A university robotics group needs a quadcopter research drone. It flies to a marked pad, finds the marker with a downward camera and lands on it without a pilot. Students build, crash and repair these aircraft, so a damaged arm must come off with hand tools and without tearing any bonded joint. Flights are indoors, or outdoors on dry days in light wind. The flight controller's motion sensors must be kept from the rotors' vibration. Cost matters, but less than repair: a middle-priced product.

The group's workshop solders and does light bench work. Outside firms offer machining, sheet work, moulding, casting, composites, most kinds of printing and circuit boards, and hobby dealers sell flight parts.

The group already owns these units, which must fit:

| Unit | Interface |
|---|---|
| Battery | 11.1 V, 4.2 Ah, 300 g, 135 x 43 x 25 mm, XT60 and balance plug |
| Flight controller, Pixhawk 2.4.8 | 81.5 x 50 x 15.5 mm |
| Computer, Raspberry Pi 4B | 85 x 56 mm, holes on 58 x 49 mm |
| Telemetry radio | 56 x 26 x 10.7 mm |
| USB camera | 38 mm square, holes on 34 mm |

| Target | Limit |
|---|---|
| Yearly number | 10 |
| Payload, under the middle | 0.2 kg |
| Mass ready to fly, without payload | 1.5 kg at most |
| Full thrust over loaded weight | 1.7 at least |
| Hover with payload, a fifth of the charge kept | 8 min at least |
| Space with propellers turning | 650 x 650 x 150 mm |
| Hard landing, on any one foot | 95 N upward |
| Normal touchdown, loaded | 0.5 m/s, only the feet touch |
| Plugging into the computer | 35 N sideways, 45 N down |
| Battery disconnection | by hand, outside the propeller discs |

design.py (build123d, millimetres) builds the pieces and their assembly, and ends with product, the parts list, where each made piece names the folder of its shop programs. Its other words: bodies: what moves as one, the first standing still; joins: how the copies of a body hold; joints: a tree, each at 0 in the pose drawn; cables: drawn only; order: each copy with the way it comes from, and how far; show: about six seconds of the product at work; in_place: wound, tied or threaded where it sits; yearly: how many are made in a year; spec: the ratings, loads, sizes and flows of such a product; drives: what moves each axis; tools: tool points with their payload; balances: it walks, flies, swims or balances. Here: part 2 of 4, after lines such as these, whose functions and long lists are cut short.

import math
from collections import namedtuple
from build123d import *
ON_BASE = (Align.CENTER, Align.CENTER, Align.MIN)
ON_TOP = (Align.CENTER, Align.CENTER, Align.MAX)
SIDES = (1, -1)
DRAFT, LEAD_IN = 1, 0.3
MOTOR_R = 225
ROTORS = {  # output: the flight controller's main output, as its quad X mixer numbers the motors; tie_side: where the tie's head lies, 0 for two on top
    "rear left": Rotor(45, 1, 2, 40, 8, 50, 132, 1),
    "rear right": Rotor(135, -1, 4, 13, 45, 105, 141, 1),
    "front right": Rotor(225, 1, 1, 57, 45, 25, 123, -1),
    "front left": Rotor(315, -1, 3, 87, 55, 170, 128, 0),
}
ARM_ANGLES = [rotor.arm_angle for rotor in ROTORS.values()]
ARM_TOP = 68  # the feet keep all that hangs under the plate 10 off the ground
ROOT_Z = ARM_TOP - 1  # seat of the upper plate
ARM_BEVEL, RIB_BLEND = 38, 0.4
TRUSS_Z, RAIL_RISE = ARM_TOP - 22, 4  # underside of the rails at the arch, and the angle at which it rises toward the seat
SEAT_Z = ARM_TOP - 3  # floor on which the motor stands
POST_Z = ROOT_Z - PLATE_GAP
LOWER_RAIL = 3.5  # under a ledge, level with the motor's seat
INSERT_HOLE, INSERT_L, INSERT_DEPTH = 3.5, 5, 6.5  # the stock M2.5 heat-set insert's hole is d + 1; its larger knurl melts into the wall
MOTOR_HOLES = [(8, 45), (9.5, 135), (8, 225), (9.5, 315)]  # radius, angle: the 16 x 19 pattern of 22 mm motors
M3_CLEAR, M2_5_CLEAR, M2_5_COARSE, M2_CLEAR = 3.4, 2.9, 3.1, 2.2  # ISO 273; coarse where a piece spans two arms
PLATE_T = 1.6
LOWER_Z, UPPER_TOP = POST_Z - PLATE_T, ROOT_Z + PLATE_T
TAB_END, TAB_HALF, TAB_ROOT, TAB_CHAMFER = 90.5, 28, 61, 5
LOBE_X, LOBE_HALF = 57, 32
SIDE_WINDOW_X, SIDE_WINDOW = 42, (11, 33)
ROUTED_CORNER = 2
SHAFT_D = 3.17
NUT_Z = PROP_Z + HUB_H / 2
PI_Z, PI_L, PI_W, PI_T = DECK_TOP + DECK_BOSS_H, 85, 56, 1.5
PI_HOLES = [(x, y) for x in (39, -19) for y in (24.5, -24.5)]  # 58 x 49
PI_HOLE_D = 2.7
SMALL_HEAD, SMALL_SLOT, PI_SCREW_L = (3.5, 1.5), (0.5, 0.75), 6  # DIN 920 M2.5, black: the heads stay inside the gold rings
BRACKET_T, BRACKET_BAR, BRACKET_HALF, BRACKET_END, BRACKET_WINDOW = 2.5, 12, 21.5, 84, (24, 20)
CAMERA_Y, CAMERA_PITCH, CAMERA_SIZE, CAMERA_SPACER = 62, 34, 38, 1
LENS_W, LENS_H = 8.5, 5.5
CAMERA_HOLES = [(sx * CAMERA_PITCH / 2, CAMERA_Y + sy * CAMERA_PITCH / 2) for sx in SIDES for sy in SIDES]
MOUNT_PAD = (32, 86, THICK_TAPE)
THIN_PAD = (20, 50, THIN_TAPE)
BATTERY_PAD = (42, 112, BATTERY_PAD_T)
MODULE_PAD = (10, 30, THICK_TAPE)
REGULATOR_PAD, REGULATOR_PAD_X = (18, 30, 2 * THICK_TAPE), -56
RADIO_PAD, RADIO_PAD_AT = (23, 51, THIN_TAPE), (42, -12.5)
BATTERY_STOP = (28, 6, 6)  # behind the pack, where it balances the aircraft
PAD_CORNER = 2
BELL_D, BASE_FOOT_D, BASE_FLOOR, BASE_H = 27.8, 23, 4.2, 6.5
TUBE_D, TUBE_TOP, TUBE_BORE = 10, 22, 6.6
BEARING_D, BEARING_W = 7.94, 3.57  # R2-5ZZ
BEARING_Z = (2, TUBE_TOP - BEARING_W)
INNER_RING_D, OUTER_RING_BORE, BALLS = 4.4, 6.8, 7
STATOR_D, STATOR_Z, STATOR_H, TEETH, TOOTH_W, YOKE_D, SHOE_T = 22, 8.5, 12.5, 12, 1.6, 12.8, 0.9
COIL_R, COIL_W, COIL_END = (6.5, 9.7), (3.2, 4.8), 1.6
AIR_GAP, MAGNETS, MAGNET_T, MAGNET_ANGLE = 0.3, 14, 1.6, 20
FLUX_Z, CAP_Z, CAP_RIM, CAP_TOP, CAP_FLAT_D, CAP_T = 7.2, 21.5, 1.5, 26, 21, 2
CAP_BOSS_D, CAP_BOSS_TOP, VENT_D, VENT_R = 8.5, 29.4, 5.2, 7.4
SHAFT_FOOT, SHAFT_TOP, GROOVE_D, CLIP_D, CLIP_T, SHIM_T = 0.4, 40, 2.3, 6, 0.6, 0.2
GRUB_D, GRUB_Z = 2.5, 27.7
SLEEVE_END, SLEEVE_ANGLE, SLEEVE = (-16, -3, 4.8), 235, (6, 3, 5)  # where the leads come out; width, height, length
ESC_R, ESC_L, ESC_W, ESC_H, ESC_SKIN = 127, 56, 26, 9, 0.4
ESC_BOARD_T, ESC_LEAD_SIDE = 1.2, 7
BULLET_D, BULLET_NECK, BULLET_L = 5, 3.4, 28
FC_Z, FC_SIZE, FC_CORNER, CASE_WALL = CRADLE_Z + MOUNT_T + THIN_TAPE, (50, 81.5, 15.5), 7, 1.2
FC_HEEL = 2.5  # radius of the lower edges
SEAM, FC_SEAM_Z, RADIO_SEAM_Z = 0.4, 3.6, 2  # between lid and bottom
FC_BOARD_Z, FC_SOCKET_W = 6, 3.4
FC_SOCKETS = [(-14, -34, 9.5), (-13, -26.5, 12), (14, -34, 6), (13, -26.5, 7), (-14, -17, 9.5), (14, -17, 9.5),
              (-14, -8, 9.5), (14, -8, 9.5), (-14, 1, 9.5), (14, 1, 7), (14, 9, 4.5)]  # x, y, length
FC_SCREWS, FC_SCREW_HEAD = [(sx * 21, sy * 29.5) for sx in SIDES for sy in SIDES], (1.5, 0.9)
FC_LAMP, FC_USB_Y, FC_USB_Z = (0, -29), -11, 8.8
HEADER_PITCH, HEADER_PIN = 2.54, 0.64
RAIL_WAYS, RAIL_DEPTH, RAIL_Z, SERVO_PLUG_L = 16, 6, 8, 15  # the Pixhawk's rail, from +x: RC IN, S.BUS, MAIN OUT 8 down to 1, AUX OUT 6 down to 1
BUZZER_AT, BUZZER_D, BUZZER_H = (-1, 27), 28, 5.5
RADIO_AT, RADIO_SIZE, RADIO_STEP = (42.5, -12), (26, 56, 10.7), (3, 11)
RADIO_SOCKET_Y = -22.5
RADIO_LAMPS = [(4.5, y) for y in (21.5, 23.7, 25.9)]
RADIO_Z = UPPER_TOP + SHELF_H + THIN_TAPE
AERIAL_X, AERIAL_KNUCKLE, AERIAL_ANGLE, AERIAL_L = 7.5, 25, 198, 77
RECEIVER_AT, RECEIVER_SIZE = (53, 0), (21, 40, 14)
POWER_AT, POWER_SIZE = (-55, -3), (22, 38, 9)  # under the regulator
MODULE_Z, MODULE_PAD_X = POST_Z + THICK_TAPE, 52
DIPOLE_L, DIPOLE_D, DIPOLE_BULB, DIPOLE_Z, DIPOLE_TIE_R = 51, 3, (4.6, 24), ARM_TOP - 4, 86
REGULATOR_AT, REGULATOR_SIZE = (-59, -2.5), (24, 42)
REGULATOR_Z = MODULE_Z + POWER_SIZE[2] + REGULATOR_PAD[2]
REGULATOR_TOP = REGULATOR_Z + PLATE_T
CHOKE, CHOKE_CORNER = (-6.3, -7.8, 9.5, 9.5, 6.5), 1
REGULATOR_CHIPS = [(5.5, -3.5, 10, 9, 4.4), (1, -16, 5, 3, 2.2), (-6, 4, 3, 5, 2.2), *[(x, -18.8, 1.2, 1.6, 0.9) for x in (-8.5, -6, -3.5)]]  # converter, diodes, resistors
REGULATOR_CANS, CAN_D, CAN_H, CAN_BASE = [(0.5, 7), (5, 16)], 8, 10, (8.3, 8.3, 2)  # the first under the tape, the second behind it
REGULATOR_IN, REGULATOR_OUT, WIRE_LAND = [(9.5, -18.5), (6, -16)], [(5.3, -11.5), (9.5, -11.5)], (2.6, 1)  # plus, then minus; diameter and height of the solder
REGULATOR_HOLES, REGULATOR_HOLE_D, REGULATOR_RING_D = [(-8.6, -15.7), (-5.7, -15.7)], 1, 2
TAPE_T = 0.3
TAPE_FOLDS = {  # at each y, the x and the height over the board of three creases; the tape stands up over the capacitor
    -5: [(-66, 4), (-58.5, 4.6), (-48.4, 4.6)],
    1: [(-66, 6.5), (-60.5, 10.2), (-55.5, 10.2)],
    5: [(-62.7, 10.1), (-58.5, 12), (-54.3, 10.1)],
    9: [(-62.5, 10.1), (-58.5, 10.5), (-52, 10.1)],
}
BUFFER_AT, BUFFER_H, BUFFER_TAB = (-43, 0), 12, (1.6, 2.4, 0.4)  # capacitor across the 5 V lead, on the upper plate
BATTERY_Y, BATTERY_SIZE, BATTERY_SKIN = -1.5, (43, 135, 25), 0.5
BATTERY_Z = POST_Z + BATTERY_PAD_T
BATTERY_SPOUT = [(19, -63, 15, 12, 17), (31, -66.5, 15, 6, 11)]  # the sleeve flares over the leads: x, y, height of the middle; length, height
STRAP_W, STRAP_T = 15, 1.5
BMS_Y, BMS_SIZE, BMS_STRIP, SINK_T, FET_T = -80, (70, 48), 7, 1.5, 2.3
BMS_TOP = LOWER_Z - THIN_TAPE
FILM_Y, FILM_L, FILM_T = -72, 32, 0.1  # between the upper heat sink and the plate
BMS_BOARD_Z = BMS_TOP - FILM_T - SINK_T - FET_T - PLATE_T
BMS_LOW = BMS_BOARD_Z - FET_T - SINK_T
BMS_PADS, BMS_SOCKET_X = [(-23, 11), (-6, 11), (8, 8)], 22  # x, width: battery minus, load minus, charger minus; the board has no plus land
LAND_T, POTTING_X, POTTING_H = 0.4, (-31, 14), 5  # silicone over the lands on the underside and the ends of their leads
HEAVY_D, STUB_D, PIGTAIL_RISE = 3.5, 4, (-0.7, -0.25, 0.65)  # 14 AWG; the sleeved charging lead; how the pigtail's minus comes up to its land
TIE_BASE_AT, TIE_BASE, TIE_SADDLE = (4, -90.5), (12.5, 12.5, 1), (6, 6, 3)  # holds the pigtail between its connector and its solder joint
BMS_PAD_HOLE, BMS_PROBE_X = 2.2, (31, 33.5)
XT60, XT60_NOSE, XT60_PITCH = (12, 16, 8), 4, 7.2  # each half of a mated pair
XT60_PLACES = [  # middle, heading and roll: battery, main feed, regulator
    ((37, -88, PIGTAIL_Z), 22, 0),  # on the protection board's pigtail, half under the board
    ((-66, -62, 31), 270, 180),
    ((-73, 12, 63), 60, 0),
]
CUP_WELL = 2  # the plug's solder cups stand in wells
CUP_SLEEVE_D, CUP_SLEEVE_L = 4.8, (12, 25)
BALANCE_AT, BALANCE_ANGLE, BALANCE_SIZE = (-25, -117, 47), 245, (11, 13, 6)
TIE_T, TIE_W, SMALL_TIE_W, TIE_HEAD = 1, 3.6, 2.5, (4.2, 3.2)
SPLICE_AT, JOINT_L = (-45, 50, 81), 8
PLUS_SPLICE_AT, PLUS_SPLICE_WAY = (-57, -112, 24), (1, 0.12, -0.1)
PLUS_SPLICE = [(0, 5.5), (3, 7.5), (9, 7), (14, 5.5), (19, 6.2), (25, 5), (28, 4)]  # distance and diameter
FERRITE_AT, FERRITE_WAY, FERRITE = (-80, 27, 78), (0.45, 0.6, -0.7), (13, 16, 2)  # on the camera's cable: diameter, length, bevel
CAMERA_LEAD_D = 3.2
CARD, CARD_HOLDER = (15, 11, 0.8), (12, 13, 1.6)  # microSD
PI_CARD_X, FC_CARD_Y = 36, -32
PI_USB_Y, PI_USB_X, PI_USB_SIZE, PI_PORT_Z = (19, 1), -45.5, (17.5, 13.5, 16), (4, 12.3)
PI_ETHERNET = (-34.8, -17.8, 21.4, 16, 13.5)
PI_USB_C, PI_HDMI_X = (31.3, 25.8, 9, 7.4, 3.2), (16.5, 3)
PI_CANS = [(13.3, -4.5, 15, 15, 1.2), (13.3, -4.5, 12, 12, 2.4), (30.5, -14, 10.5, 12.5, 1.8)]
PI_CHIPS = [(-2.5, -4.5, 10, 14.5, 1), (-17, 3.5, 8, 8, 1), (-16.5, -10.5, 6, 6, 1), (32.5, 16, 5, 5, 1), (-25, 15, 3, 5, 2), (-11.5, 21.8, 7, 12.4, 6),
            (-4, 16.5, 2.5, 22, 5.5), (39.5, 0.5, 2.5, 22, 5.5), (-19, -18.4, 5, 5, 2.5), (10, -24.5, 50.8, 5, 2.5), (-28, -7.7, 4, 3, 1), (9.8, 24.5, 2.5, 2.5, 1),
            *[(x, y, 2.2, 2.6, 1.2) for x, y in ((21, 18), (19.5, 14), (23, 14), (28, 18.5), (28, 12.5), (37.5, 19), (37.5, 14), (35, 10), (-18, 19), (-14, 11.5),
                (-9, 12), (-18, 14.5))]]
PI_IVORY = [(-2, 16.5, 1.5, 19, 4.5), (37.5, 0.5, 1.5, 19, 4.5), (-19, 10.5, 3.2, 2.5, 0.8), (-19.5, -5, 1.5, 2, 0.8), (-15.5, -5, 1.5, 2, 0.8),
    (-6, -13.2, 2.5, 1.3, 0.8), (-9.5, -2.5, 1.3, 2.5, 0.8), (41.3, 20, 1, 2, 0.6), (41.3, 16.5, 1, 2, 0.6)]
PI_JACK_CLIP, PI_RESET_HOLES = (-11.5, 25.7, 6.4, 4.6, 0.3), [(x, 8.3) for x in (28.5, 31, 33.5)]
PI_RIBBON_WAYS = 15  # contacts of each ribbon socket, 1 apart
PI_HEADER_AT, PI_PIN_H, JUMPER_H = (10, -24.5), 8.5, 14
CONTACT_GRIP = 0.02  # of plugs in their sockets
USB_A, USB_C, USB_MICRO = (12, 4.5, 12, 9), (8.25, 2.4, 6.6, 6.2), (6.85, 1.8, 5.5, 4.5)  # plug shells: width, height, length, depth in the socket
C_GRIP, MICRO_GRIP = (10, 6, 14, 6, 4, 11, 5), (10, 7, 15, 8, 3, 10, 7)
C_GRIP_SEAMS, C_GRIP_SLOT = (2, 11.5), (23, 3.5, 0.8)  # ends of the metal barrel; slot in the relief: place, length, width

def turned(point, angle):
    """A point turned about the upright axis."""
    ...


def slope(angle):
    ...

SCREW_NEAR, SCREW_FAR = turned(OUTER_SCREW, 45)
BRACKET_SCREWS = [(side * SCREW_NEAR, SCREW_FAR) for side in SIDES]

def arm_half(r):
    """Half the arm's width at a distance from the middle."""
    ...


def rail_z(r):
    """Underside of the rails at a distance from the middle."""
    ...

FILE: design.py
def bracket_plan():
    with BuildSketch() as plan:
        with Locations((0, SCREW_FAR)):
            SlotCenterToCenter(2 * SCREW_NEAR, BRACKET_BAR)
            Rectangle(2 * BRACKET_HALF, BRACKET_END - SCREW_FAR, align=(Align.CENTER, Align.MIN))
        fillet(plan.vertices().filter_by(lambda v: abs(abs(v.X) - BRACKET_HALF) < 0.01), 2 * ROUTED_CORNER)
        with Locations((0, CAMERA_Y + ROUTED_CORNER)):
            RectangleRounded(*BRACKET_WINDOW, 2 * ROUTED_CORNER, mode=Mode.SUBTRACT)
        with Locations(*BRACKET_SCREWS):
            Circle(M2_5_COARSE / 2, mode=Mode.SUBTRACT)
    return plan.sketch


def make_camera_bracket():
    with BuildPart() as bracket:
        extrude(bracket_plan(), amount=BRACKET_T)
        with Locations(*CAMERA_HOLES):
            Hole(1)  # M2
    return bracket.part


def foam_pad(width, length, thickness):
    with BuildPart() as pad:
        with BuildSketch():
            RectangleRounded(width, length, PAD_CORNER)
        extrude(amount=thickness)
    return pad.part


def make_mount_pad():
    return foam_pad(*MOUNT_PAD)


def make_thin_pad():
    return foam_pad(*THIN_PAD)


def make_battery_pad():
    return foam_pad(*BATTERY_PAD)


def make_battery_stop():
    return foam_pad(*BATTERY_STOP)


def make_radio_pad():
    return foam_pad(*RADIO_PAD)


def make_module_pad():
    return foam_pad(*MODULE_PAD)


def make_regulator_pad():
    return foam_pad(*REGULATOR_PAD)


# ================================================================ Bought: motor


def ring(outer, inner, z, height):
    with BuildPart() as tube:
        with BuildSketch(Plane.XY.offset(z)):
            Circle(outer / 2)
            if inner:
                Circle(inner / 2, mode=Mode.SUBTRACT)
        extrude(amount=height)
    return tube.part


def blocks(rows, z=0):
    """Small parts that stand on a board, from rows of x, y, length, width, height."""
    with BuildPart() as parts:
        for x, y, *size in rows:
            with Locations((x, y, z)):
                Box(*size, align=ON_BASE)
    return parts.part


def make_motor_base():
    with BuildPart() as base:
        with BuildSketch(Plane.XZ):
            Polygon((0, 0), (BASE_FOOT_D / 2, 0), (BELL_D / 2, BASE_FLOOR), (BELL_D / 2, BASE_H), (BELL_D / 2 - 1.2, BASE_H), (BELL_D / 2 - 2, BASE_FLOOR),
                    (TUBE_D / 2 + 0.8, BASE_FLOOR), (TUBE_D / 2 + 0.8, STATOR_Z), (TUBE_D / 2, STATOR_Z), (TUBE_D / 2, TUBE_TOP), (0, TUBE_TOP), align=None)
        revolve(axis=Axis.Z)
        Hole(TUBE_BORE / 2)
        add(ring(BEARING_D, 0, 0, BEARING_Z[0] + BEARING_W), mode=Mode.SUBTRACT)
        add(ring(BEARING_D, 0, BEARING_Z[1], BEARING_W), mode=Mode.SUBTRACT)
        with Locations(*[turned((radius, 0), angle) for radius, angle in MOTOR_HOLES]):
            Cylinder(1.5, BASE_FLOOR, align=ON_BASE, mode=Mode.SUBTRACT)  # M3
        with PolarLocations(BASE_FOOT_D / 2 - 2, 4):
            Cylinder(1.8, BASE_FLOOR, align=ON_BASE, mode=Mode.SUBTRACT)  # cooling air
        add(make_lead_sleeve(), mode=Mode.SUBTRACT)
    return base.part


def make_lead_sleeve():
    with BuildPart() as sleeve:
        with BuildSketch(Plane(SLEEVE_END, turned((0, 1, 0), SLEEVE_ANGLE), turned((1, 0, 0), SLEEVE_ANGLE))):
            SlotOverall(*SLEEVE[:2])
        extrude(amount=-SLEEVE[2])
    return sleeve.part


def make_stator_core():
    with BuildPart() as core:
        with BuildSketch(Plane.XY.offset(STATOR_Z)):
            Circle(STATOR_D / 2)
            Circle(STATOR_D / 2 - SHOE_T, mode=Mode.SUBTRACT)
            with PolarLocations(STATOR_D / 2, TEETH, 180 / TEETH):
                Rectangle(3 * SHOE_T, TOOTH_W, mode=Mode.SUBTRACT)
            with PolarLocations(0, TEETH):
                Rectangle(STATOR_D / 2 - SHOE_T / 2, TOOTH_W, align=(Align.MIN, Align.CENTER))
            Circle(YOKE_D / 2)
            Circle(TUBE_D / 2, mode=Mode.SUBTRACT)
        extrude(amount=STATOR_H)
    return core.part


def make_windings():
    middle = STATOR_Z + STATOR_H / 2
    with BuildPart() as coil:
        for radius, width in zip(COIL_R, COIL_W):
            with BuildSketch(Plane.YZ.offset(radius)):
                with Locations((0, middle)):
                    RectangleRounded(width, STATOR_H + 2 * COIL_END, COIL_END - 0.2)
        loft(ruled=True)
        with Locations((0, 0, middle)):
            Box(STATOR_D, TOOTH_W, STATOR_H, mode=Mode.SUBTRACT)
    with BuildPart() as coils:
        with PolarLocations(0, TEETH):
            add(coil.part)
    return coils.part


MAGNET_BORE = STATOR_D + 2 * AIR_GAP
FLUX_BORE = MAGNET_BORE + 2 * MAGNET_T


def make_flux_ring():
    return ring(BELL_D, FLUX_BORE, FLUX_Z, CAP_Z - FLUX_Z)


def make_magnets():
    with BuildPart() as magnet:
        with BuildSketch(Plane.XZ):
            with Locations((MAGNET_BORE / 2, STATOR_Z - 0.5)):
                Rectangle(MAGNET_T, STATOR_H, align=(Align.MIN, Align.MIN))
        revolve(axis=Axis.Z, revolution_arc=MAGNET_ANGLE)
    with BuildPart() as magnets:
        with PolarLocations(0, MAGNETS):
            add(magnet.part)
    return magnets.part


def make_motor_cap():
    spigot = STATOR_Z - 0.5 + STATOR_H
    with BuildPart() as cap:
        with BuildSketch(Plane.XZ):
            Polygon((SHAFT_D / 2, TUBE_TOP), (INNER_RING_D / 2, TUBE_TOP), (INNER_RING_D / 2 + 1, CAP_TOP - CAP_T), (CAP_FLAT_D / 2, CAP_TOP - CAP_T),
                    (FLUX_BORE / 2 - 1, CAP_Z + 1), (FLUX_BORE / 2 - 1, spigot), (FLUX_BORE / 2, spigot), (FLUX_BORE / 2, CAP_Z), (BELL_D / 2, CAP_Z),
                    (BELL_D / 2, CAP_Z + CAP_RIM), (CAP_FLAT_D / 2, CAP_TOP), (CAP_BOSS_D / 2, CAP_TOP), (CAP_BOSS_D / 2, CAP_BOSS_TOP - 0.5),
                    (CAP_BOSS_D / 2 - 0.5, CAP_BOSS_TOP), (SHAFT_D / 2, CAP_BOSS_TOP), align=None)
        revolve(axis=Axis.Z)
        with PolarLocations(VENT_R, 4):
            Hole(VENT_D / 2, 2 * CAP_TOP)
        with BuildSketch(Plane((0, 0, GRUB_Z), z_dir=(1, 1, 0))):
            Circle(GRUB_D / 2)
        extrude(amount=CAP_BOSS_D / 2, mode=Mode.SUBTRACT)
    return cap.part


def make_grub_screw():
    with BuildPart() as screw:
        with BuildSketch(Plane((0, 0, GRUB_Z), z_dir=(1, 1, 0)).offset(SHAFT_D / 2)):
            Circle(GRUB_D / 2)
        extrude(amount=GRUB_D)
        with BuildSketch(Plane((0, 0, GRUB_Z), z_dir=(1, 1, 0)).offset(SHAFT_D / 2 + GRUB_D)):
            RegularPolygon(0.65, 6, major_radius=False)
        extrude(amount=-1.2, mode=Mode.SUBTRACT)
    return screw.part


CLIP_Z = BEARING_Z[0] - SHIM_T - CLIP_T


def make_motor_shaft():
    with BuildPart() as shaft:
        with Locations((0, 0, SHAFT_FOOT)):
            Cylinder(SHAFT_D / 2, SHAFT_TOP - SHAFT_FOOT, align=ON_BASE)
        chamfer(shaft.edges().filter_by(GeomType.CIRCLE), 0.3)
        add(ring(CLIP_D, GROOVE_D, CLIP_Z, CLIP_T), mode=Mode.SUBTRACT)
    return shaft.part


def make_shaft_clip():
    with BuildPart() as clip:
        add(ring(CLIP_D, GROOVE_D, CLIP_Z, CLIP_T))
        Box(CLIP_D, 0.8 * GROOVE_D, BASE_H, align=(Align.MIN, Align.CENTER, Align.MIN), mode=Mode.SUBTRACT)
    return clip.part


def make_shaft_shim():
    return ring(INNER_RING_D, SHAFT_D, BEARING_Z[0] - SHIM_T, SHIM_T)


def make_inner_ring():
    return ring(INNER_RING_D, SHAFT_D, 0, BEARING_W)


def make_outer_ring():
    """With its balls and both shields."""
    ball = (OUTER_RING_BORE - INNER_RING_D) / 2
    with BuildPart() as bearing:
        add(ring(BEARING_D, INNER_RING_D + 0.1, 0, BEARING_W))
        add(ring(OUTER_RING_BORE, 0, 0.3, BEARING_W - 0.6), mode=Mode.SUBTRACT)
        with Locations((0, 0, BEARING_W / 2)):
            with PolarLocations(INNER_RING_D / 2 + ball / 2 + 0.15, BALLS):
                Sphere(ball / 2 + 0.1, rotation=(0, 90, 0))
    return bearing.part


# ================================================================ Bought: speed controller, plugs, ties


def make_esc_sleeve():
    """Shrink sleeve; z = 0 is the face that lies on the arm."""
    with BuildPart() as sleeve:
        with BuildSketch(Plane.YZ):
            with Locations((0, -ESC_H / 2)):
                RectangleRounded(ESC_W, ESC_H, 2)
                RectangleRounded(ESC_W - 6, ESC_H - 4, 2, mode=Mode.SUBTRACT)  # shrunk over the board's ends
        extrude(amount=ESC_L / 2, both=True)
        fillet([edge for end in sleeve.faces().filter_by(Axis.X) for edge in end.outer_wire().edges()], 1)
        with BuildSketch(Plane.YZ):
            with Locations((0, -ESC_H / 2)):
                RectangleRounded(ESC_W - 2 * ESC_SKIN, ESC_H - 2 * ESC_SKIN, 2 - ESC_SKIN)
        extrude(amount=ESC_L / 2 - 1, both=True, mode=Mode.SUBTRACT)
    return sleeve.part


def make_esc_board():
    """Board with six transistors above; controller, 5 V regulator and capacitors below."""
    under, room = -(ESC_H + ESC_BOARD_T) / 2, (ESC_H - ESC_BOARD_T) / 2 - ESC_SKIN
    with BuildPart() as board:
        with Locations((0, 0, under)):
            Box(ESC_L - 2, ESC_W - 2 * ESC_SKIN, ESC_BOARD_T, align=ON_BASE)
        add(blocks([(x, y, 8, 6, 2) for x in (2, 14) for y in (-7.5, 0, 7.5)] + [(-17, y, 11, 6, room) for y in (-4, 4)], under + ESC_BOARD_T))
        add(blocks([(0, 0, 7, 7, 1.2)], under - 1.2))
        add(blocks([(x, y, 7, 6, room) for x in (-15, 17) for y in (-6, 6)], under - room))
    return board.part


def make_esc_spreader():
    with BuildPart() as spreader:
        with Locations((8, 0, -ESC_SKIN)):
            Box(28, ESC_W - 4, (ESC_H - ESC_BOARD_T) / 2 - 2 - ESC_SKIN, align=ON_TOP)
    return spreader.part


def make_bullet_pair():
    with BuildPart() as bullet:
        with BuildSketch(Plane.XZ):
            r, neck, joint = BULLET_D / 2, BULLET_NECK / 2, 0.62 * BULLET_L
            Polygon((0, 0), (neck, 0), (neck, 2), (r, 4), (r, joint), (r - 0.5, joint), (r - 0.5, joint + 0.6), (r, joint + 0.6), (r, BULLET_L - 6),
                    (neck - 0.3, BULLET_L - 3.5), (neck - 0.3, BULLET_L), (0, BULLET_L), align=None)
        revolve(axis=Axis.Z)
    return bullet.part


def xt60_section(inset=0):
    """Minus is the pin on the bevelled side, -y."""
    with BuildSketch(Plane.YZ) as section:
        Rectangle(XT60[1] - 2 * inset, XT60[2] - 2 * inset)
        chamfer(section.vertices().group_by(Axis.X)[0], 2.6 - inset / 2)
    return section.sketch


def make_xt60_socket():
    """The half with the pins, from x = 0 toward -x."""
    with BuildPart() as socket:
        extrude(xt60_section(), amount=-XT60[0])
        extrude(xt60_section(0.8 + CONTACT_GRIP / 2), amount=-XT60_NOSE, mode=Mode.SUBTRACT)
    return socket.part


def make_xt60_plug():
    """The live half, from x = 0 toward +x, with a ribbed grip."""
    with BuildPart() as plug:
        extrude(xt60_section(), amount=XT60[0])
        extrude(xt60_section(0.8), amount=-XT60_NOSE)
        with Locations(*[(XT60[0] / 2 + 1, 1, side * XT60[2] / 2) for side in SIDES]):
            Box(5, 10, 1, mode=Mode.SUBTRACT)
        with Locations(*[(x, XT60[1] / 2, 0) for x in (3, 5, 7, 9)]):
            Box(0.8, 0.8, XT60[2], mode=Mode.SUBTRACT)
        with BuildSketch(Plane.YZ.offset(XT60[0])):
            with GridLocations(XT60_PITCH, 0, 2, 1):
                Circle(CUP_SLEEVE_D / 2 + CONTACT_GRIP)
        extrude(amount=-CUP_WELL, mode=Mode.SUBTRACT)
    return plug.part


def make_balance_plug():
    """JST XH, four ways, mated with the harness's header."""
    length, width, height = BALANCE_SIZE
    with BuildPart() as plug:
        Box(length, width, height)
        with Locations((-length / 2, 0, 0)):
            Box(1.5, width + 1.5, height)
        with Locations(*[(0, side * 3.8, height / 2) for side in SIDES]):
            Box(length - 3, 1, 1.6)
        with Locations(*[(length / 2, 2.5 * (k - 1.5), height / 2) for k in range(4)]):
            Box(3, 1.2, 1.6, mode=Mode.SUBTRACT)
    return plug.part


def band(corners, radius, thickness, width):
    """A closed strap about the x axis, drawn round corners in y and z."""
    with BuildSketch() as inside:
        Polygon(*corners, align=None)
        fillet(inside.vertices(), radius)
    with BuildPart() as strap:
        with BuildSketch(Plane.YZ):
            add(inside.sketch)
            offset(amount=thickness)
            add(inside.sketch, mode=Mode.SUBTRACT)
        extrude(amount=width / 2, both=True)
    return strap.part

def cable_tie(corners, width, *heads):
    """A tie drawn tight, its head upright and its tail cut off."""
    with BuildPart() as head:
        Box(width + 1.6, *TIE_HEAD, align=ON_BASE)
        fillet(head.edges().group_by(Axis.Z)[-1], 0.8)
        Box(width, TIE_T, TIE_HEAD[1] + 1, align=ON_BASE)
    with BuildPart() as tie:
        add(band(corners, 0.3, TIE_T, width))
        with Locations(*[(0, *at) for at in heads]):
            add(head.part)
    return tie.part


def make_arm_tie(r, head_side):
    """Round the arm and its speed controller: one tie with its head at the side, or two short ones, linked on top."""
    half, low, rail = ESC_W / 2, rail_z(r - SMALL_TIE_W / 2) - ESC_H, arm_half(r) + 0.1
    side = [(half - 1, low), (half, low + 1), (half, rail_z(r)), (rail, ROOT_Z), (rail - slope(ARM_BEVEL), ARM_TOP)]
    heads = [(head_side * (half + (TIE_T + TIE_HEAD[0]) / 2), low + ESC_H / 2)] if head_side else [(s * (rail - 1), ARM_TOP) for s in SIDES]
    return cable_tie(side + [(-y, z) for y, z in reversed(side)], SMALL_TIE_W, *heads)


def make_tie_base():
    """z = 0 is its adhesive face."""
    with BuildPart() as base:
        Box(*TIE_BASE, align=ON_TOP)
        Box(*TIE_SADDLE, align=ON_TOP)
        with Locations((0, 0, -TIE_BASE[2])):
            Box(SMALL_TIE_W + 0.5, TIE_BASE[1], TIE_T + 0.1, align=ON_TOP, mode=Mode.SUBTRACT)
    return base.part


def make_pigtail_tie():
    """Through the tie base and round both leads of the pigtail."""
    top, low = -TIE_BASE[2] - TIE_T - 0.1, -TIE_SADDLE[2] - HEAVY_D
    return cable_tie([(-HEAVY_D, low), (HEAVY_D, low), (HEAVY_D, top), (-HEAVY_D, top)], SMALL_TIE_W, (HEAVY_D + (TIE_T + TIE_HEAD[0]) / 2, low))


def make_aerial_tie():
    outer = arm_half(DIPOLE_TIE_R - SMALL_TIE_W / 2)
    inner, low = outer - LOWER_RAIL - 0.5, TRUSS_Z - 1.8
    return cable_tie([(inner, low), (outer, low), (outer + DIPOLE_D, DIPOLE_Z - 1.5), (outer + DIPOLE_D, DIPOLE_Z + 1.5), (outer, ARM_TOP), (inner, ARM_TOP)],
        SMALL_TIE_W, (inner, ARM_TOP))


def make_board_tie():
    half, low = BMS_SIZE[0] / 2, BMS_LOW
    return cable_tie([(-half, low), (half, low), (half, BMS_TOP), (TAB_HALF + 0.2, LOWER_Z + 0.2), (TAB_HALF + 0.2, POST_Z + 0.1),
                      (-TAB_HALF - 0.2, POST_Z + 0.1), (-TAB_HALF - 0.2, LOWER_Z + 0.2), (-half, BMS_TOP)], TIE_W, (half - 3, BMS_TOP + 0.8))


def make_regulator_tape():
    """Wound round the regulator's middle, the power module and the plate's rim, through the side window."""
    (board_out, board_in), (module_out, module_in) = (
        [at[0] + side * size[0] / 2 for side in (-1, 1)] for at, size in ((REGULATOR_AT, REGULATOR_SIZE), (POWER_AT, POWER_SIZE)))
    under = [(board_in, REGULATOR_TOP), (module_in, MODULE_Z + POWER_SIZE[2]), (module_in, MODULE_Z), (-SIDE_WINDOW_X - SIDE_WINDOW[0] / 2, LOWER_Z),
             (-LOBE_X, LOWER_Z), (module_out, MODULE_Z), (board_out, REGULATOR_Z), (board_out, REGULATOR_TOP)]
    with BuildPart() as tape:
        for thickness, mode in ((TAPE_T, Mode.ADD), (0, Mode.SUBTRACT)):
            for y, creases in TAPE_FOLDS.items():
                with BuildSketch(Plane.XZ.offset(-y)):
                    Polygon(*reversed(under + [(x, REGULATOR_TOP + high) for x, high in creases]), align=None)
                    if thickness:
                        offset(amount=thickness, kind=Kind.INTERSECTION)
            loft(ruled=True, mode=mode)
    return tape.part


def make_battery_strap():
    half, top = BATTERY_SIZE[0] / 2 + 0.1, BATTERY_Z + BATTERY_SIZE[2] + 0.1
    with BuildPart() as strap:
        add(band([(-half, LOWER_Z), (half, LOWER_Z), (half, top - 2), (half - 2, top), (2 - half, top), (-half, top - 2)], 0.2, STRAP_T, STRAP_W))
        with Locations((0, 0, LOWER_Z - STRAP_T)):
            Box(STRAP_W, BATTERY_SIZE[0] - 4, STRAP_T, align=ON_TOP)  # the lap of hook and loop
    return strap.part


def make_payload_strap():
    """Round the battery's strap and through the lower plate's side windows; drawn up as it flies without a load."""
    half, top = BATTERY_SIZE[0] / 2 + STRAP_T + 0.2, BATTERY_Z + BATTERY_SIZE[2] + STRAP_T + 0.2
    low, rim = LOWER_Z - 2 * STRAP_T, SIDE_WINDOW_X - SIDE_WINDOW[0] / 2
    side = [(half, low), (rim, LOWER_Z - 0.2), (rim, POST_Z + 0.1), (half, top - 2), (half - 2, top)]
    with BuildPart() as strap:
        add(band(side + [(-y, z) for y, z in reversed(side)], 0.2, STRAP_T, STRAP_W))
        with Locations((0, 0, low - STRAP_T)):
            Box(STRAP_W, BATTERY_SIZE[0] - 4, STRAP_T, align=ON_TOP)  # its lap
    return strap.part


def make_tape_splice():
    """Insulating tape wound over the joint of the regulator's wires and the USB-C cable."""
    with BuildPart() as wrap:
        for y, width, height in ((-9, 7, 6), (-4, 12, 10), (3, 15, 11), (8, 18, 7)):
            with BuildSketch(Plane.XZ.offset(-y)):
                RectangleRounded(width, height, 2.8)
        loft(ruled=True)
    return wrap.part


def make_tape_joint():
    with BuildPart() as wrap:
        Cylinder(3.2, JOINT_L)
        fillet(wrap.edges().filter_by(GeomType.CIRCLE), 1.2)
    return wrap.part


def make_plus_splice():
    """The red and the green lead, twisted together and soldered, under a closed adhesive-lined cap and tape."""
    with BuildPart() as wrap:
        for distance, d in PLUS_SPLICE:
            with BuildSketch(Plane.XY.offset(distance)):
                Circle(d / 2)
        loft(ruled=True)
    return wrap.part


def make_cup_sleeve(length):
    return ring(CUP_SLEEVE_D, HEAVY_D, 0, length)


def make_cable_ferrite():
    d, length, bevel = FERRITE
    with BuildPart() as ferrite:
        Cylinder(d / 2, length)
        chamfer(ferrite.edges().filter_by(GeomType.CIRCLE), bevel)
        Hole(CAMERA_LEAD_D / 2)
    return ferrite.part


def usb_shell(size, grip=0):
    """A plug's shell; x = 0 is the socket's mouth, and it goes in toward +x."""
    width, height, length, depth = size
    with BuildPart() as shell:
        with BuildSketch(Plane.YZ.offset(depth)):
            RectangleRounded(width - grip, height - grip, 0.5 if size == USB_A else 0.45 * height)
        extrude(amount=-length)
    return shell.part


def usb_grip(shell, size):
    width, height, length, neck, neck_l, relief_l, relief_d = size
    front = shell[3] - shell[2]
    with BuildPart() as grip:
        for x, wide in ((0, width), (length, width), (length + neck_l, neck)):
            with BuildSketch(Plane.YZ.offset(front - x)):
                RectangleRounded(wide, height, 2)
        loft(ruled=True)
        with BuildSketch(Plane.YZ.offset(front - length - neck_l)):
            Circle(relief_d / 2 - 0.6)
        extrude(amount=-relief_l)
        for k in range(1, 4):
            with BuildSketch(Plane.YZ.offset(front - length - neck_l - relief_l * k / 3)):
                Circle(relief_d / 2 - 0.1 * k)
            extrude(amount=relief_l / 4)
        if shell == USB_A:
            with Locations(*[(front - length / 2, 0, side * height / 2) for side in SIDES]):
                Box(length - 5, width - 6, 0.8, mode=Mode.SUBTRACT)  # thumb recess
    return grip.part


def make_supply_grip():
    """A metal barrel between two seams, and a smooth, slotted relief."""
    width, height, length, neck, neck_l, relief_l, relief_d = C_GRIP
    front = USB_C[3] - USB_C[2]
    with BuildPart() as grip:
        for x, wide, high in ((0, width, height), (length, width, height), (length + neck_l, neck, neck), (length + neck_l + relief_l, relief_d, relief_d)):
            with BuildSketch(Plane.YZ.offset(front - x)):
                RectangleRounded(wide, high, 0.45 * high)
        loft(ruled=True)
        with BuildSketch(*[Plane.YZ.offset(front - x) for x in C_GRIP_SEAMS]):
            Rectangle(width, height)
            RectangleRounded(width - SEAM, height - SEAM, 0.45 * height - SEAM / 2, mode=Mode.SUBTRACT)
        extrude(amount=SEAM, mode=Mode.SUBTRACT)
        with Locations(*[(front - C_GRIP_SLOT[0], 0, side * neck / 2) for side in SIDES]):
            Box(*C_GRIP_SLOT[1:], 2, mode=Mode.SUBTRACT)
    return grip.part


def grip_end(shell, size):
    """How far from the socket's mouth the cable leaves the grip."""
    return shell[2] - shell[3] + size[2] + size[4] + size[5]


def make_servo_plug():
    with BuildPart() as plug:
        Box(HEADER_PITCH - 0.1, SERVO_PLUG_L, 3 * HEADER_PITCH, align=(Align.CENTER, Align.MIN, Align.CENTER))
        with Locations(*[(0, 0, k * HEADER_PITCH) for k in (-1, 0, 1)]):
            Box(HEADER_PIN - CONTACT_GRIP, 2 * RAIL_DEPTH, HEADER_PIN - CONTACT_GRIP, mode=Mode.SUBTRACT)
    return plug.part


def make_jumper_plug():
    with BuildPart() as plug:
        Box(4 * HEADER_PITCH, HEADER_PITCH, JUMPER_H, align=ON_BASE)
        with GridLocations(HEADER_PITCH, 0, 4, 1):
            Box(HEADER_PIN - CONTACT_GRIP, HEADER_PIN - CONTACT_GRIP, PI_PIN_H, align=ON_BASE, mode=Mode.SUBTRACT)
    return plug.part


# ================================================================ Bought: computer


CARD_OUT = (CARD[0] - CARD_HOLDER[0]) / 2 + 1
ON_PI_CARD = Pos(PI_CARD_X + CARD_OUT, 0, -CARD_HOLDER[2] / 2)
ON_FC_CARD = Pos(0, FC_CARD_Y - CARD_OUT, FC_BOARD_Z + PLATE_T + CARD_HOLDER[2] / 2) * Rot(0, 0, -90)


def make_memory_card(grip=0):
    with BuildPart() as card:
        with BuildSketch():
            RectangleRounded(*CARD[:2], 0.8)
        extrude(amount=(CARD[2] - grip) / 2, both=True)
    return card.part


def make_pi_board():
    with BuildPart() as board:
        with BuildSketch():
            RectangleRounded(PI_L, PI_W, 3)
        extrude(amount=PI_T)
        with Locations(*PI_HOLES):
            Hole(PI_HOLE_D / 2)
        with Locations(*PI_RESET_HOLES):
            Hole(0.5)
    return board.part


def make_pi_sockets():
    """USB, network, HDMI and power sockets, the processor's lid and the radio can."""
    length, width, height = PI_USB_SIZE
    with BuildPart() as metal:
        add(blocks([PI_ETHERNET, PI_USB_C, *PI_CANS], PI_T))
        add(blocks([(PI_USB_X + length / 2, y, *PI_USB_SIZE) for y in PI_USB_Y] + [(x, 26, 6.6, 7.5, 3) for x in PI_HDMI_X], PI_T))
        with Locations(*[(PI_USB_X, y, PI_T + z) for y in PI_USB_Y for z in PI_PORT_Z]):
            add(usb_shell(USB_A, CONTACT_GRIP), mode=Mode.SUBTRACT)
        with Locations(*[(PI_USB_X + 5, y + side * 3, PI_T + height) for y in PI_USB_Y for side in SIDES]):
            Box(6, 2.6, 1, mode=Mode.SUBTRACT)  # spring tongues
        with Locations(*[(x + side * 1.5, 26.5, PI_T + 3) for x in PI_HDMI_X for side in SIDES]):
            Box(1.4, 4, 0.4, mode=Mode.SUBTRACT)
        with Locations(*[(PI_USB_X + 11, y + side * 2.2, PI_T + height) for y in PI_USB_Y for side in SIDES],
                       *[(PI_USB_C[0] + side * 1.9, PI_USB_C[1] - 2.8, PI_T + PI_USB_C[4]) for side in SIDES]):
            Cylinder(0.5, 0.4, mode=Mode.SUBTRACT)  # staking dimples
        add(blocks([PI_JACK_CLIP], PI_T + PI_CHIPS[5][4]))
        with Locations((PI_ETHERNET[0] - PI_ETHERNET[2] / 2, PI_ETHERNET[1], PI_T + 7)):
            Box(28, 11.8, 7, mode=Mode.SUBTRACT)
            with Locations((0, 0, -4)):
                Box(28, 6, 3, mode=Mode.SUBTRACT)
        with Locations(Pos(PI_USB_C[0], PI_USB_C[1] + PI_USB_C[3] / 2, PI_T + PI_USB_C[4] / 2) * Rot(0, 0, -90)):
            add(usb_shell(USB_C, CONTACT_GRIP), mode=Mode.SUBTRACT)
        with Locations(*[(x, PI_W / 2, PI_T + 1.5) for x in PI_HDMI_X]):
            Box(5.8, 9, 2.2, mode=Mode.SUBTRACT)
        add(blocks([(PI_CARD_X, 0, *CARD_HOLDER)], -CARD_HOLDER[2]))
        add(ON_PI_CARD * make_memory_card(CONTACT_GRIP), mode=Mode.SUBTRACT)
    return metal.part


def make_pi_chips():
    with BuildPart() as chips:
        add(blocks(PI_CHIPS, PI_T))
        with BuildSketch(Plane.XZ.offset(-PI_W / 2)):  # audio socket
            with Locations((PI_CHIPS[5][0], PI_T + 3)):
                Circle(2.9)
                Circle(1.8, mode=Mode.SUBTRACT)
        extrude(amount=-2.5)
    return chips.part


def make_pi_latches():
    with BuildPart() as latches:
        add(blocks(PI_IVORY, PI_T))
        for x, y, length, width, height in PI_IVORY[:2]:
            with Locations((x, y, PI_T + height)):
                with GridLocations(0, 1, 1, PI_RIBBON_WAYS):
                    Box(length, 0.4, 1, mode=Mode.SUBTRACT)
    return latches.part


def make_pi_pins():
    """The 40 pins of the header, the four of the PoE header, and the lands round the holes."""
    with BuildPart() as pins:
        for at, count in ((PI_HEADER_AT, 20), (PI_CHIPS[8][:2], 2)):
            with Locations((*at, PI_T + 2.5)):
                with GridLocations(HEADER_PITCH, HEADER_PITCH, count, 2):
                    Box(HEADER_PIN, HEADER_PIN, PI_PIN_H - 2.5, align=ON_BASE)
        with Locations(*PI_HOLES):
            add(ring(6, 3.6, PI_T, 0.1))
    return pins.part


# ================================================================ Bought: flight controller and the other units


def case(size, corner, wall=CASE_WALL, heel=0.9, seam_z=0):
    """A shut plastic case that stands on z = 0."""
    with BuildPart() as shell:
        with BuildSketch():
            RectangleRounded(*size[:2], corner)
        extrude(amount=size[2])
        fillet(shell.edges().group_by(Axis.Z)[0], heel)
        fillet(shell.edges().group_by(Axis.Z)[-1], 0.9)
        with BuildSketch(Plane.XY.offset(wall)):
            RectangleRounded(size[0] - 2 * wall, size[1] - 2 * wall, corner - wall)
        extrude(amount=size[2] - 2 * wall, mode=Mode.SUBTRACT)
        if seam_z:
            with BuildSketch(Plane.XY.offset(seam_z)):
                Rectangle(*size[:2])
                RectangleRounded(size[0] - SEAM, size[1] - SEAM, corner - SEAM / 2, mode=Mode.SUBTRACT)
            extrude(amount=-SEAM, mode=Mode.SUBTRACT)
    return shell.part


def case_board(size, corner, z, chips, wall=CASE_WALL):
    with BuildPart() as board:
        with BuildSketch(Plane.XY.offset(z)):
            RectangleRounded(size[0] - 2 * wall, size[1] - 2 * wall, corner - wall)
        extrude(amount=PLATE_T)
        add(blocks(chips, z + PLATE_T))
    return board.part


def rail_room():
    with BuildPart() as room:
        with Locations((0, FC_SIZE[1] / 2, RAIL_Z)):
            Box(RAIL_WAYS * HEADER_PITCH + 0.4, 2 * RAIL_DEPTH, 3 * HEADER_PITCH + 0.4)
    return room.part


def make_fc_case():
    width, length, height = FC_SIZE
    with BuildPart() as shell:
        add(case(FC_SIZE, FC_CORNER, heel=FC_HEEL, seam_z=FC_SEAM_Z))
        add(rail_room(), mode=Mode.SUBTRACT)
        add(blocks([(x, y, long, FC_SOCKET_W, 2 * CASE_WALL) for x, y, long in FC_SOCKETS], height - 1.5 * CASE_WALL), mode=Mode.SUBTRACT)
        with Locations(*[(*p, height) for p in FC_SCREWS]):
            Cylinder(*FC_SCREW_HEAD, align=ON_TOP, mode=Mode.SUBTRACT)
        extrude(lamp_plan(), amount=-CASE_WALL, mode=Mode.SUBTRACT)
        with Locations(ON_FC_CARD):
            Box(CARD[0], CARD[1] + 0.6, CARD[2] + 0.6, mode=Mode.SUBTRACT)
        with Locations((-width / 2, FC_USB_Y, FC_USB_Z)):
            add(usb_shell(USB_MICRO, CONTACT_GRIP), mode=Mode.SUBTRACT)
    return shell.part


def lamp_plan():
    with BuildSketch(Plane.XY.offset(FC_SIZE[2])) as lamp:
        with Locations(FC_LAMP):
            Polygon((0, -7), (2.6, 1), (0, 6), (-2.6, 1), align=None)
    return lamp.sketch


def make_fc_board():
    """Two processors, inertial sensors, compass, barometer, card holder and the servo rail."""
    chips = [(0, 8, 14, 14, 1.4), (0, 24, 7, 7, 1.4), (0, -8, 4, 4, 1), (0, -14, 4, 4, 1), (5, -11, 3, 3, 1), (-5, -11, 3, 5, 1),
        (0, FC_CARD_Y, CARD_HOLDER[1], CARD_HOLDER[0], CARD_HOLDER[2])]
    front = FC_SIZE[1] / 2 - RAIL_DEPTH
    with BuildPart() as board:
        add(case_board(FC_SIZE, FC_CORNER, FC_BOARD_Z, chips))
        add(ON_FC_CARD * make_memory_card(CONTACT_GRIP), mode=Mode.SUBTRACT)
        add(rail_room(), mode=Mode.SUBTRACT)
        with Locations((0, front - 1.25, RAIL_Z)):
            Box(RAIL_WAYS * HEADER_PITCH, 2.5, 3 * HEADER_PITCH)
        with Locations(*[(HEADER_PITCH * (k - (RAIL_WAYS - 1) / 2), front, RAIL_Z + row * HEADER_PITCH) for k in range(RAIL_WAYS) for row in (-1, 0, 1)]):
            Box(HEADER_PIN, RAIL_DEPTH - 0.5, HEADER_PIN, align=(Align.CENTER, Align.MIN, Align.CENTER))
    return board.part


def make_fc_sockets():
    """DF13 sockets, flush with the lid, and the arrow lamp."""
    foot = FC_BOARD_Z + PLATE_T
    with BuildPart() as sockets:
        add(blocks([(x, y, long, FC_SOCKET_W, FC_SIZE[2] - foot) for x, y, long in FC_SOCKETS], foot))
        add(blocks([(x, y, long - 1.4, FC_SOCKET_W - 1.4, 2) for x, y, long in FC_SOCKETS], FC_SIZE[2] - 1.5), mode=Mode.SUBTRACT)
        extrude(lamp_plan(), amount=-CASE_WALL)
    return sockets.part


def make_fc_screws():
    with BuildPart() as screws:
        with Locations(*[(*p, FC_SIZE[2]) for p in FC_SCREWS]):
            Cylinder(*FC_SCREW_HEAD, align=ON_TOP)
            with PolarLocations(0, 2, angular_range=180):
                Box(1.8, 0.5, 1, mode=Mode.SUBTRACT)
    return screws.part


def make_buzzer():
    with BuildPart() as buzzer:
        Cylinder(BUZZER_D / 2, BUZZER_H, align=ON_BASE)
        fillet(buzzer.edges().group_by(Axis.Z)[-1], 1)
        add(ring(BUZZER_D - 2, 0, 2, BUZZER_H - 3), mode=Mode.SUBTRACT)
        add(ring(10, 0, BUZZER_H - 0.4, 1), mode=Mode.SUBTRACT)
        add(ring(BUZZER_D - 3, BUZZER_D - 3 - 2 * SEAM, BUZZER_H - SEAM, SEAM), mode=Mode.SUBTRACT)
        add(ring(4, 0, 2, BUZZER_H), mode=Mode.SUBTRACT)
    return buzzer.part


def make_radio_case():
    width, length, height = RADIO_SIZE
    with BuildPart() as shell:
        add(case(RADIO_SIZE, 2, seam_z=RADIO_SEAM_Z))
        with Locations((width / 2, length / 2, 0)):
            Box(RADIO_STEP[0] + CASE_WALL, RADIO_STEP[1] + CASE_WALL, height, align=(Align.MAX, Align.MAX, Align.MIN))
        add(blocks([(width / 2, length / 2, 2 * RADIO_STEP[0], 2 * RADIO_STEP[1], height)]), mode=Mode.SUBTRACT)
        add(blocks([(width / 2, RADIO_SOCKET_Y, 3 * CASE_WALL, 6, 3)], 4.6), mode=Mode.SUBTRACT)  # mouth of the serial socket
        with Locations(*[(*p, height) for p in RADIO_LAMPS]):
            Cylinder(0.7, 2 * CASE_WALL, align=ON_TOP, mode=Mode.SUBTRACT)
    return shell.part


def make_radio_board():
    with BuildPart() as board:
        add(case_board(RADIO_SIZE, 2, 3, [(0, -10, 16, 20, 2.5), (-3, 10, 6, 6, 1), (10, RADIO_SOCKET_Y, 4.5, 5, 3)]))
        add(blocks([(RADIO_SIZE[0] / 2, RADIO_SIZE[1] / 2, 2 * RADIO_STEP[0] + 2 * CASE_WALL, 2 * RADIO_STEP[1] + 2 * CASE_WALL, RADIO_SIZE[2])]),
            mode=Mode.SUBTRACT)
    return board.part


def make_radio_aerial():
    """Screwed to the radio's SMA socket, and folded at its knuckle; y = 0 is the radio's front."""
    with BuildPart() as aerial:
        with BuildSketch():
            Polygon((0, 0), (0, -AERIAL_KNUCKLE + 4), (4, -AERIAL_KNUCKLE + 4), (4.2, -9), (5, -8), (5, -1.5), (3.2, -1), (3.2, 0), align=None)
        revolve(axis=Axis.Y)
        with Locations((0, -AERIAL_KNUCKLE + 3, 0)):
            Box(6, 6, 3)
        whip = Plane((0, -AERIAL_KNUCKLE, 0), turned((1, 0, 0), AERIAL_ANGLE), (0, 0, 1))
        with BuildSketch(whip) as side:
            Polygon((-5, 0), (AERIAL_L, 0), (AERIAL_L, 3.3), (15, 3.9), (15, 4.2), (-5, 4.2), align=None)
            fillet(side.vertices().filter_by(lambda v: v.Y > 1 and v.X in (-5, AERIAL_L)), 1.5)
        revolve(axis=Axis(whip.origin, whip.x_dir))
    return aerial.part


def make_receiver_case():
    with BuildPart() as shell:
        add(case(RECEIVER_SIZE, 2))
        add(blocks([(-RECEIVER_SIZE[0] / 2, 13, 3 * CASE_WALL, 7.5, 5)], 6), mode=Mode.SUBTRACT)  # mouth of the servo pins
    return shell.part


def make_receiver_board():
    return case_board(RECEIVER_SIZE, 2, 4, [(0, -6, 12, 14, 2), (0, 13, 15, 7.5, 6)])


def make_dipole():
    """A receiver aerial in red sleeve; y = 0 is the side that lies on the arm."""
    bulb_d, bulb_l = DIPOLE_BULB
    with BuildPart() as dipole:
        for x, d in ((0, bulb_d), (bulb_l, bulb_d), (bulb_l + 3, DIPOLE_D), (DIPOLE_L, DIPOLE_D)):
            with BuildSketch(Plane.YZ.offset(x)):
                with Locations((d / 2, 0)):
                    Circle(d / 2)
        loft(ruled=True)
    return dipole.part


def make_power_sleeve():
    with BuildPart() as sleeve:
        add(case(POWER_SIZE, 3, ESC_SKIN + 0.2))
        add(blocks([(0, 0, POWER_SIZE[0] - 7, POWER_SIZE[1], 4)], 3.6), mode=Mode.SUBTRACT)  # open ends
    return sleeve.part


def make_power_board():
    return case_board(POWER_SIZE, 3, 2, [(-4, -13, 6, 6, 4.5), (-4, -2, 10, 5, 3), (4, 8, 5, 4, 1.5)], ESC_SKIN + 0.2)


def make_regulator_board():
    with BuildPart() as board:
        with BuildSketch():
            RectangleRounded(*REGULATOR_SIZE, CHOKE_CORNER)
        extrude(amount=PLATE_T)
        with Locations(*REGULATOR_HOLES):
            Hole(REGULATOR_HOLE_D / 2)
    return board.part


def make_regulator_chips():
    """Choke, converter, diodes and resistors; z = 0 is the board's upper face."""
    with BuildPart() as chips:
        add(blocks([CHOKE]))
        fillet(chips.edges().filter_by(Axis.Z), CHOKE_CORNER)
        chamfer(chips.edges().group_by(Axis.Z)[-1], LEAD_IN)
        add(blocks(REGULATOR_CHIPS))
    return chips.part


def capacitor(height):
    """An aluminium can on its square base."""
    with BuildPart() as can:
        Cylinder(CAN_D / 2, height, align=ON_BASE)
        fillet(can.edges().group_by(Axis.Z)[-1], 0.5)
        Box(*CAN_BASE, align=ON_BASE)
    return can.part


def make_regulator_metal():
    """Capacitors, the solder of the four leads, the choke's terminals and the rings round the spare holes."""
    x, y, length, width, height = CHOKE
    with BuildPart() as metal:
        with Locations(*REGULATOR_IN, *REGULATOR_OUT):
            Cylinder(WIRE_LAND[0] / 2, WIRE_LAND[1], align=ON_BASE)
        fillet(metal.edges().group_by(Axis.Z)[-1], 0.8)
        with Locations(*REGULATOR_CANS):
            add(capacitor(CAN_H))
        add(blocks([(x, y + side * (width + 0.8) / 2, length - 2 * CHOKE_CORNER, 0.8, 2) for side in SIDES]))
        with Locations(*REGULATOR_HOLES):
            add(ring(REGULATOR_RING_D, REGULATOR_HOLE_D, 0, 0.1))
    return metal.part


BUFFER_TABS = [(0, -side * (CAN_BASE[1] + BUFFER_TAB[1]) / 2) for side in SIDES]  # plus, then minus


def make_buffer_capacitor():
    with BuildPart() as buffer:
        add(capacitor(BUFFER_H))
        add(blocks([(*at, *BUFFER_TAB) for at in BUFFER_TABS]))
    return buffer.part


def make_battery_sleeve():
    width, length, height = BATTERY_SIZE
    with BuildPart() as sleeve:
        Box(width, length, height, align=ON_BASE)
        fillet(sleeve.edges(), 3)
        for x, y, z, *size in BATTERY_SPOUT:
            with BuildSketch(Plane.YZ.offset(x)):
                with Locations((y - BATTERY_Y, z)):
                    RectangleRounded(*size, 2.5)
        loft()
        with Locations((0, 0, BATTERY_SKIN)):
            Box(width - 2 * BATTERY_SKIN - 2, length - 6, height - 2 * BATTERY_SKIN, align=ON_BASE, mode=Mode.SUBTRACT)
        with BuildSketch(Plane.XZ):  # the sleeve is shrunk over the ends, and leaves them open
            with Locations((0, height / 2)):
                RectangleRounded(width - 14, height - 9, 5)
        extrude(amount=length, both=True, mode=Mode.SUBTRACT)
    return sleeve.part


def make_battery_cells():
    width, length, height = BATTERY_SIZE
    cell = (height - 2 * BATTERY_SKIN) / 3
    with BuildPart() as cells:
        with Locations(*[(0, 0, BATTERY_SKIN + k * cell) for k in range(3)]):
            Box(width - 2 * BATTERY_SKIN - 2, length - 6, cell, align=ON_BASE)
        with Locations(*[(0, 0, BATTERY_SKIN + k * cell) for k in (1, 2)]):
            Box(width, length, 0.2, mode=Mode.SUBTRACT)
    return cells.part


SINK_L = BMS_SIZE[1] - BMS_STRIP
BMS_SCREWS = [(side * 31.5, BMS_STRIP - BMS_SIZE[1] / 2 + 3) for side in SIDES]
BMS_POSTS = BMS_SCREWS + [(x, BMS_SIZE[1] / 2 - 3) for x, y in BMS_SCREWS]
BMS_PAD_Y = (BMS_STRIP - BMS_SIZE[1]) / 2
BMS_PAD_HOLES = [(x + side * width / 4, BMS_PAD_Y) for x, width in BMS_PADS for side in SIDES]


def make_bms_board():
    """z = 0 is the board's underside."""
    with BuildPart() as board:
        Box(*BMS_SIZE, PLATE_T, align=ON_BASE)
        fets = [(x, y, 9, 10, FET_T) for x in (-24, -12, 0, 12, 24) for y in (-5, 13)]
        add(blocks(fets, PLATE_T))
        add(blocks(fets, -FET_T))
        for places, d in ((BMS_POSTS, 3), (BMS_PAD_HOLES, BMS_PAD_HOLE), ([(x, BMS_PAD_Y - 1) for x in BMS_PROBE_X], 1.2)):
            with Locations(*places):
                Hole(d / 2)
    return board.part


def make_bms_sinks():
    with BuildPart() as sinks:
        add(blocks([(0, BMS_STRIP / 2, BMS_SIZE[0], SINK_L, SINK_T)], -FET_T - SINK_T))
        add(blocks([(0, BMS_STRIP / 2, BMS_SIZE[0], SINK_L, SINK_T)], PLATE_T + FET_T))
        with Locations(*[(*p, -FET_T) for p in BMS_POSTS]):
            Cylinder(1.5, 2 * FET_T + PLATE_T, align=ON_BASE)
    return sinks.part


def make_bms_terminals():
    """Tinned lands, the white balance socket and the heads of the sinks' screws."""
    front = -BMS_SIZE[1] / 2
    with BuildPart() as bright:
        add(blocks([(x, BMS_PAD_Y, width, BMS_STRIP - 1, 0.8) for x, width in BMS_PADS], PLATE_T))
        add(blocks([(x, BMS_PAD_Y, width, BMS_STRIP - 1, LAND_T) for x, width in BMS_PADS], -LAND_T))
        with Locations(*BMS_PAD_HOLES):
            Hole(BMS_PAD_HOLE / 2)
        add(blocks([(BMS_SOCKET_X, front - 1.25, 13, 2.5, 4)], -2.4))
        with Locations(*[(*p, PLATE_T + FET_T + SINK_T) for p in BMS_SCREWS]):
            Cylinder(1.9, 1, align=ON_BASE)
            with Locations((0, 0, 1)):
                with PolarLocations(0, 2, angular_range=180):
                    Box(2.2, 0.6, 1.2, mode=Mode.SUBTRACT)
    return bright.part


LEAD_ENDS = [(x, BMS_PAD_Y, z) for (x, width), z in zip(BMS_PADS, (-LAND_T, -LAND_T - HEAVY_D / 2, -LAND_T - STUB_D / 2))]


def make_land_potting():
    """Neutral-cure silicone, laid on when the leads are soldered."""
    with BuildPart() as bead:
        with Locations((sum(POTTING_X) / 2, BMS_PAD_Y, 0)):
            Box(POTTING_X[1] - POTTING_X[0], BMS_STRIP, POTTING_H, align=ON_TOP)
        fillet(bead.edges().group_by(Axis.Z)[0], 1)
        add(blocks([(x, BMS_PAD_Y, width, BMS_STRIP - 1, LAND_T) for x, width in BMS_PADS], -LAND_T), mode=Mode.SUBTRACT)
        for end, way, d in zip(LEAD_ENDS, (-Vector(PIGTAIL_RISE), (0, -1, 0), (0, -1, 0)), (HEAVY_D, HEAVY_D, STUB_D)):
            with Locations(Plane(end, z_dir=way)):
                Cylinder(d / 2 + 0.05, 2 * BMS_STRIP, align=ON_BASE, mode=Mode.SUBTRACT)
    return bead.part


def make_board_film():
    with BuildPart() as film:
        Box(BMS_SIZE[0], FILM_L, FILM_T, align=ON_TOP)
    return film.part

def make_camera_board():
    with BuildPart() as board:
        with BuildSketch():
            RectangleRounded(CAMERA_SIZE, CAMERA_SIZE, 2)
        extrude(amount=PLATE_T)
        with GridLocations(CAMERA_PITCH, CAMERA_PITCH, 2, 2):
            Hole(M2_CLEAR / 2)
        add(blocks([(0, 2, 9, 9, 1.2)], PLATE_T))
        add(blocks([(2.5 - CAMERA_SIZE / 2, 0, 5, 9, 4)], -4))  # socket of the USB lead
    return board.part


def make_camera_lens():
    with BuildPart() as lens:
        Box(LENS_W, LENS_W, LENS_H - 0.7, align=ON_TOP)  # focusing coil
        Cylinder(3, LENS_H, align=ON_TOP)
        with Locations((0, 0, -LENS_H)):
            Cone(2, 1, 0.6, align=ON_BASE, mode=Mode.SUBTRACT)
    return lens.part


# ================================================================ Bought: fasteners


def make_pan_screw(d, length):
    """ISO 7045."""
    head_d, head_h = {2: (4, 1.6), 2.5: (5, 2.1)}[d]
    with BuildPart() as screw:
        Cylinder(head_d / 2, head_h, align=ON_BASE)
        fillet(screw.edges().group_by(Axis.Z)[-1], 0.55 * head_h)
        Cylinder(d / 2, length, align=ON_TOP)
        chamfer(screw.edges().group_by(Axis.Z)[0], 0.12 * d)
        with Locations((0, 0, head_h)):
            with PolarLocations(0, 2, angular_range=180):
                Box(d, 0.25 * d, head_h, mode=Mode.SUBTRACT)
    return screw.part


def make_computer_screw():
    """DIN 920 M2.5 x 6."""
    head_d, head_h = SMALL_HEAD
    with BuildPart() as screw:
        Cylinder(head_d / 2, head_h, align=ON_BASE)
        Cylinder(1.25, PI_SCREW_L, align=ON_TOP)
        chamfer(screw.edges().group_by(Axis.Z)[0] + screw.edges().group_by(Axis.Z)[-1], LEAD_IN)
        with Locations((0, 0, head_h)):
            Box(head_d, *SMALL_SLOT, align=ON_TOP, mode=Mode.SUBTRACT)
    return screw.part


def make_motor_screw():
    """ISO 4762 M3 x 8."""
    with BuildPart() as screw:
        Cylinder(2.75, 3, align=ON_BASE)
        Cylinder(1.5, 8, align=ON_TOP)
        chamfer(screw.edges().group_by(Axis.Z)[0] + screw.edges().group_by(Axis.Z)[-1], 0.3)
        with BuildSketch(Plane.XY.offset(3)):
            RegularPolygon(1.25, 6, major_radius=False)
        extrude(amount=-1.6, mode=Mode.SUBTRACT)
    return screw.part


def make_insert():
    return ring(INSERT_HOLE, 2.5, -INSERT_L, INSERT_L)


def make_camera_spacer():
    return ring(4, M2_CLEAR, 0, CAMERA_SPACER)


# ================================================================ Where the pieces lie

ON_ARM = [Rot(0, 0, angle) for angle in ARM_ANGLES]
ON_SEAT = [arm * Pos(MOTOR_R, 0, SEAT_Z) for arm in ON_ARM]
MOTOR_XY = [turned((MOTOR_R, 0), angle) for angle in ARM_ANGLES]
ON_BELL = [Pos(*xy, SEAT_Z) * Rot(0, 0, row.vent_angle) for xy, row in zip(MOTOR_XY, ROTORS.values())]
ON_HUB = [Pos(*xy) * Rot(0, 0, row.blade_angle) for xy, row in zip(MOTOR_XY, ROTORS.values())]
ON_NUT = [Pos(*xy, NUT_Z) * Rot(0, 0, row.nut_angle) for xy, row in zip(MOTOR_XY, ROTORS.values())]
ON_TIE = [arm * Pos(row.tie_r, 0) for arm, row in zip(ON_ARM, ROTORS.values())]
UNDER_RAILS = Pos(ESC_R, 0, rail_z(ESC_R)) * Rot(0, -RAIL_RISE, 0)
ON_ESC = [arm * UNDER_RAILS for arm in ON_ARM]
ON_XT60 = [Pos(*at) * Rot(0, 0, angle) * Rot(roll, 0, 0) for at, angle, roll in XT60_PLACES]
ON_CUPS = [[place * Pos(XT60[0] - CUP_WELL, side * XT60_PITCH / 2) * Rot(0, 90, 0) for side in SIDES] for place in ON_XT60[:2]]
ON_PLUS_SPLICE, ON_FERRITE = Location(Plane(PLUS_SPLICE_AT, z_dir=PLUS_SPLICE_WAY)), Location(Plane(FERRITE_AT, z_dir=FERRITE_WAY))
ON_TIE_BASE = Pos(*TIE_BASE_AT, BMS_LOW)
ON_PI, ON_FC, ON_BMS = Pos(0, 0, PI_Z), Pos(0, 0, FC_Z), Pos(0, BMS_Y, BMS_BOARD_Z)
ON_RADIO, ON_REGULATOR, ON_BUFFER = Pos(*RADIO_AT, RADIO_Z), Pos(*REGULATOR_AT, REGULATOR_TOP), Pos(*BUFFER_AT, UPPER_TOP)
CAMERA_Z = LOWER_Z - BRACKET_T - CAMERA_SPACER - PLATE_T
USB_Z = PI_Z + PI_T + PI_PORT_Z[1]
ON_USB = [Pos(PI_USB_X, y, USB_Z) for y in PI_USB_Y]
ON_USB_C = Pos(PI_USB_C[0], PI_USB_C[1] + PI_USB_C[3] / 2, PI_Z + PI_T + PI_USB_C[4] / 2) * Rot(0, 0, -90)
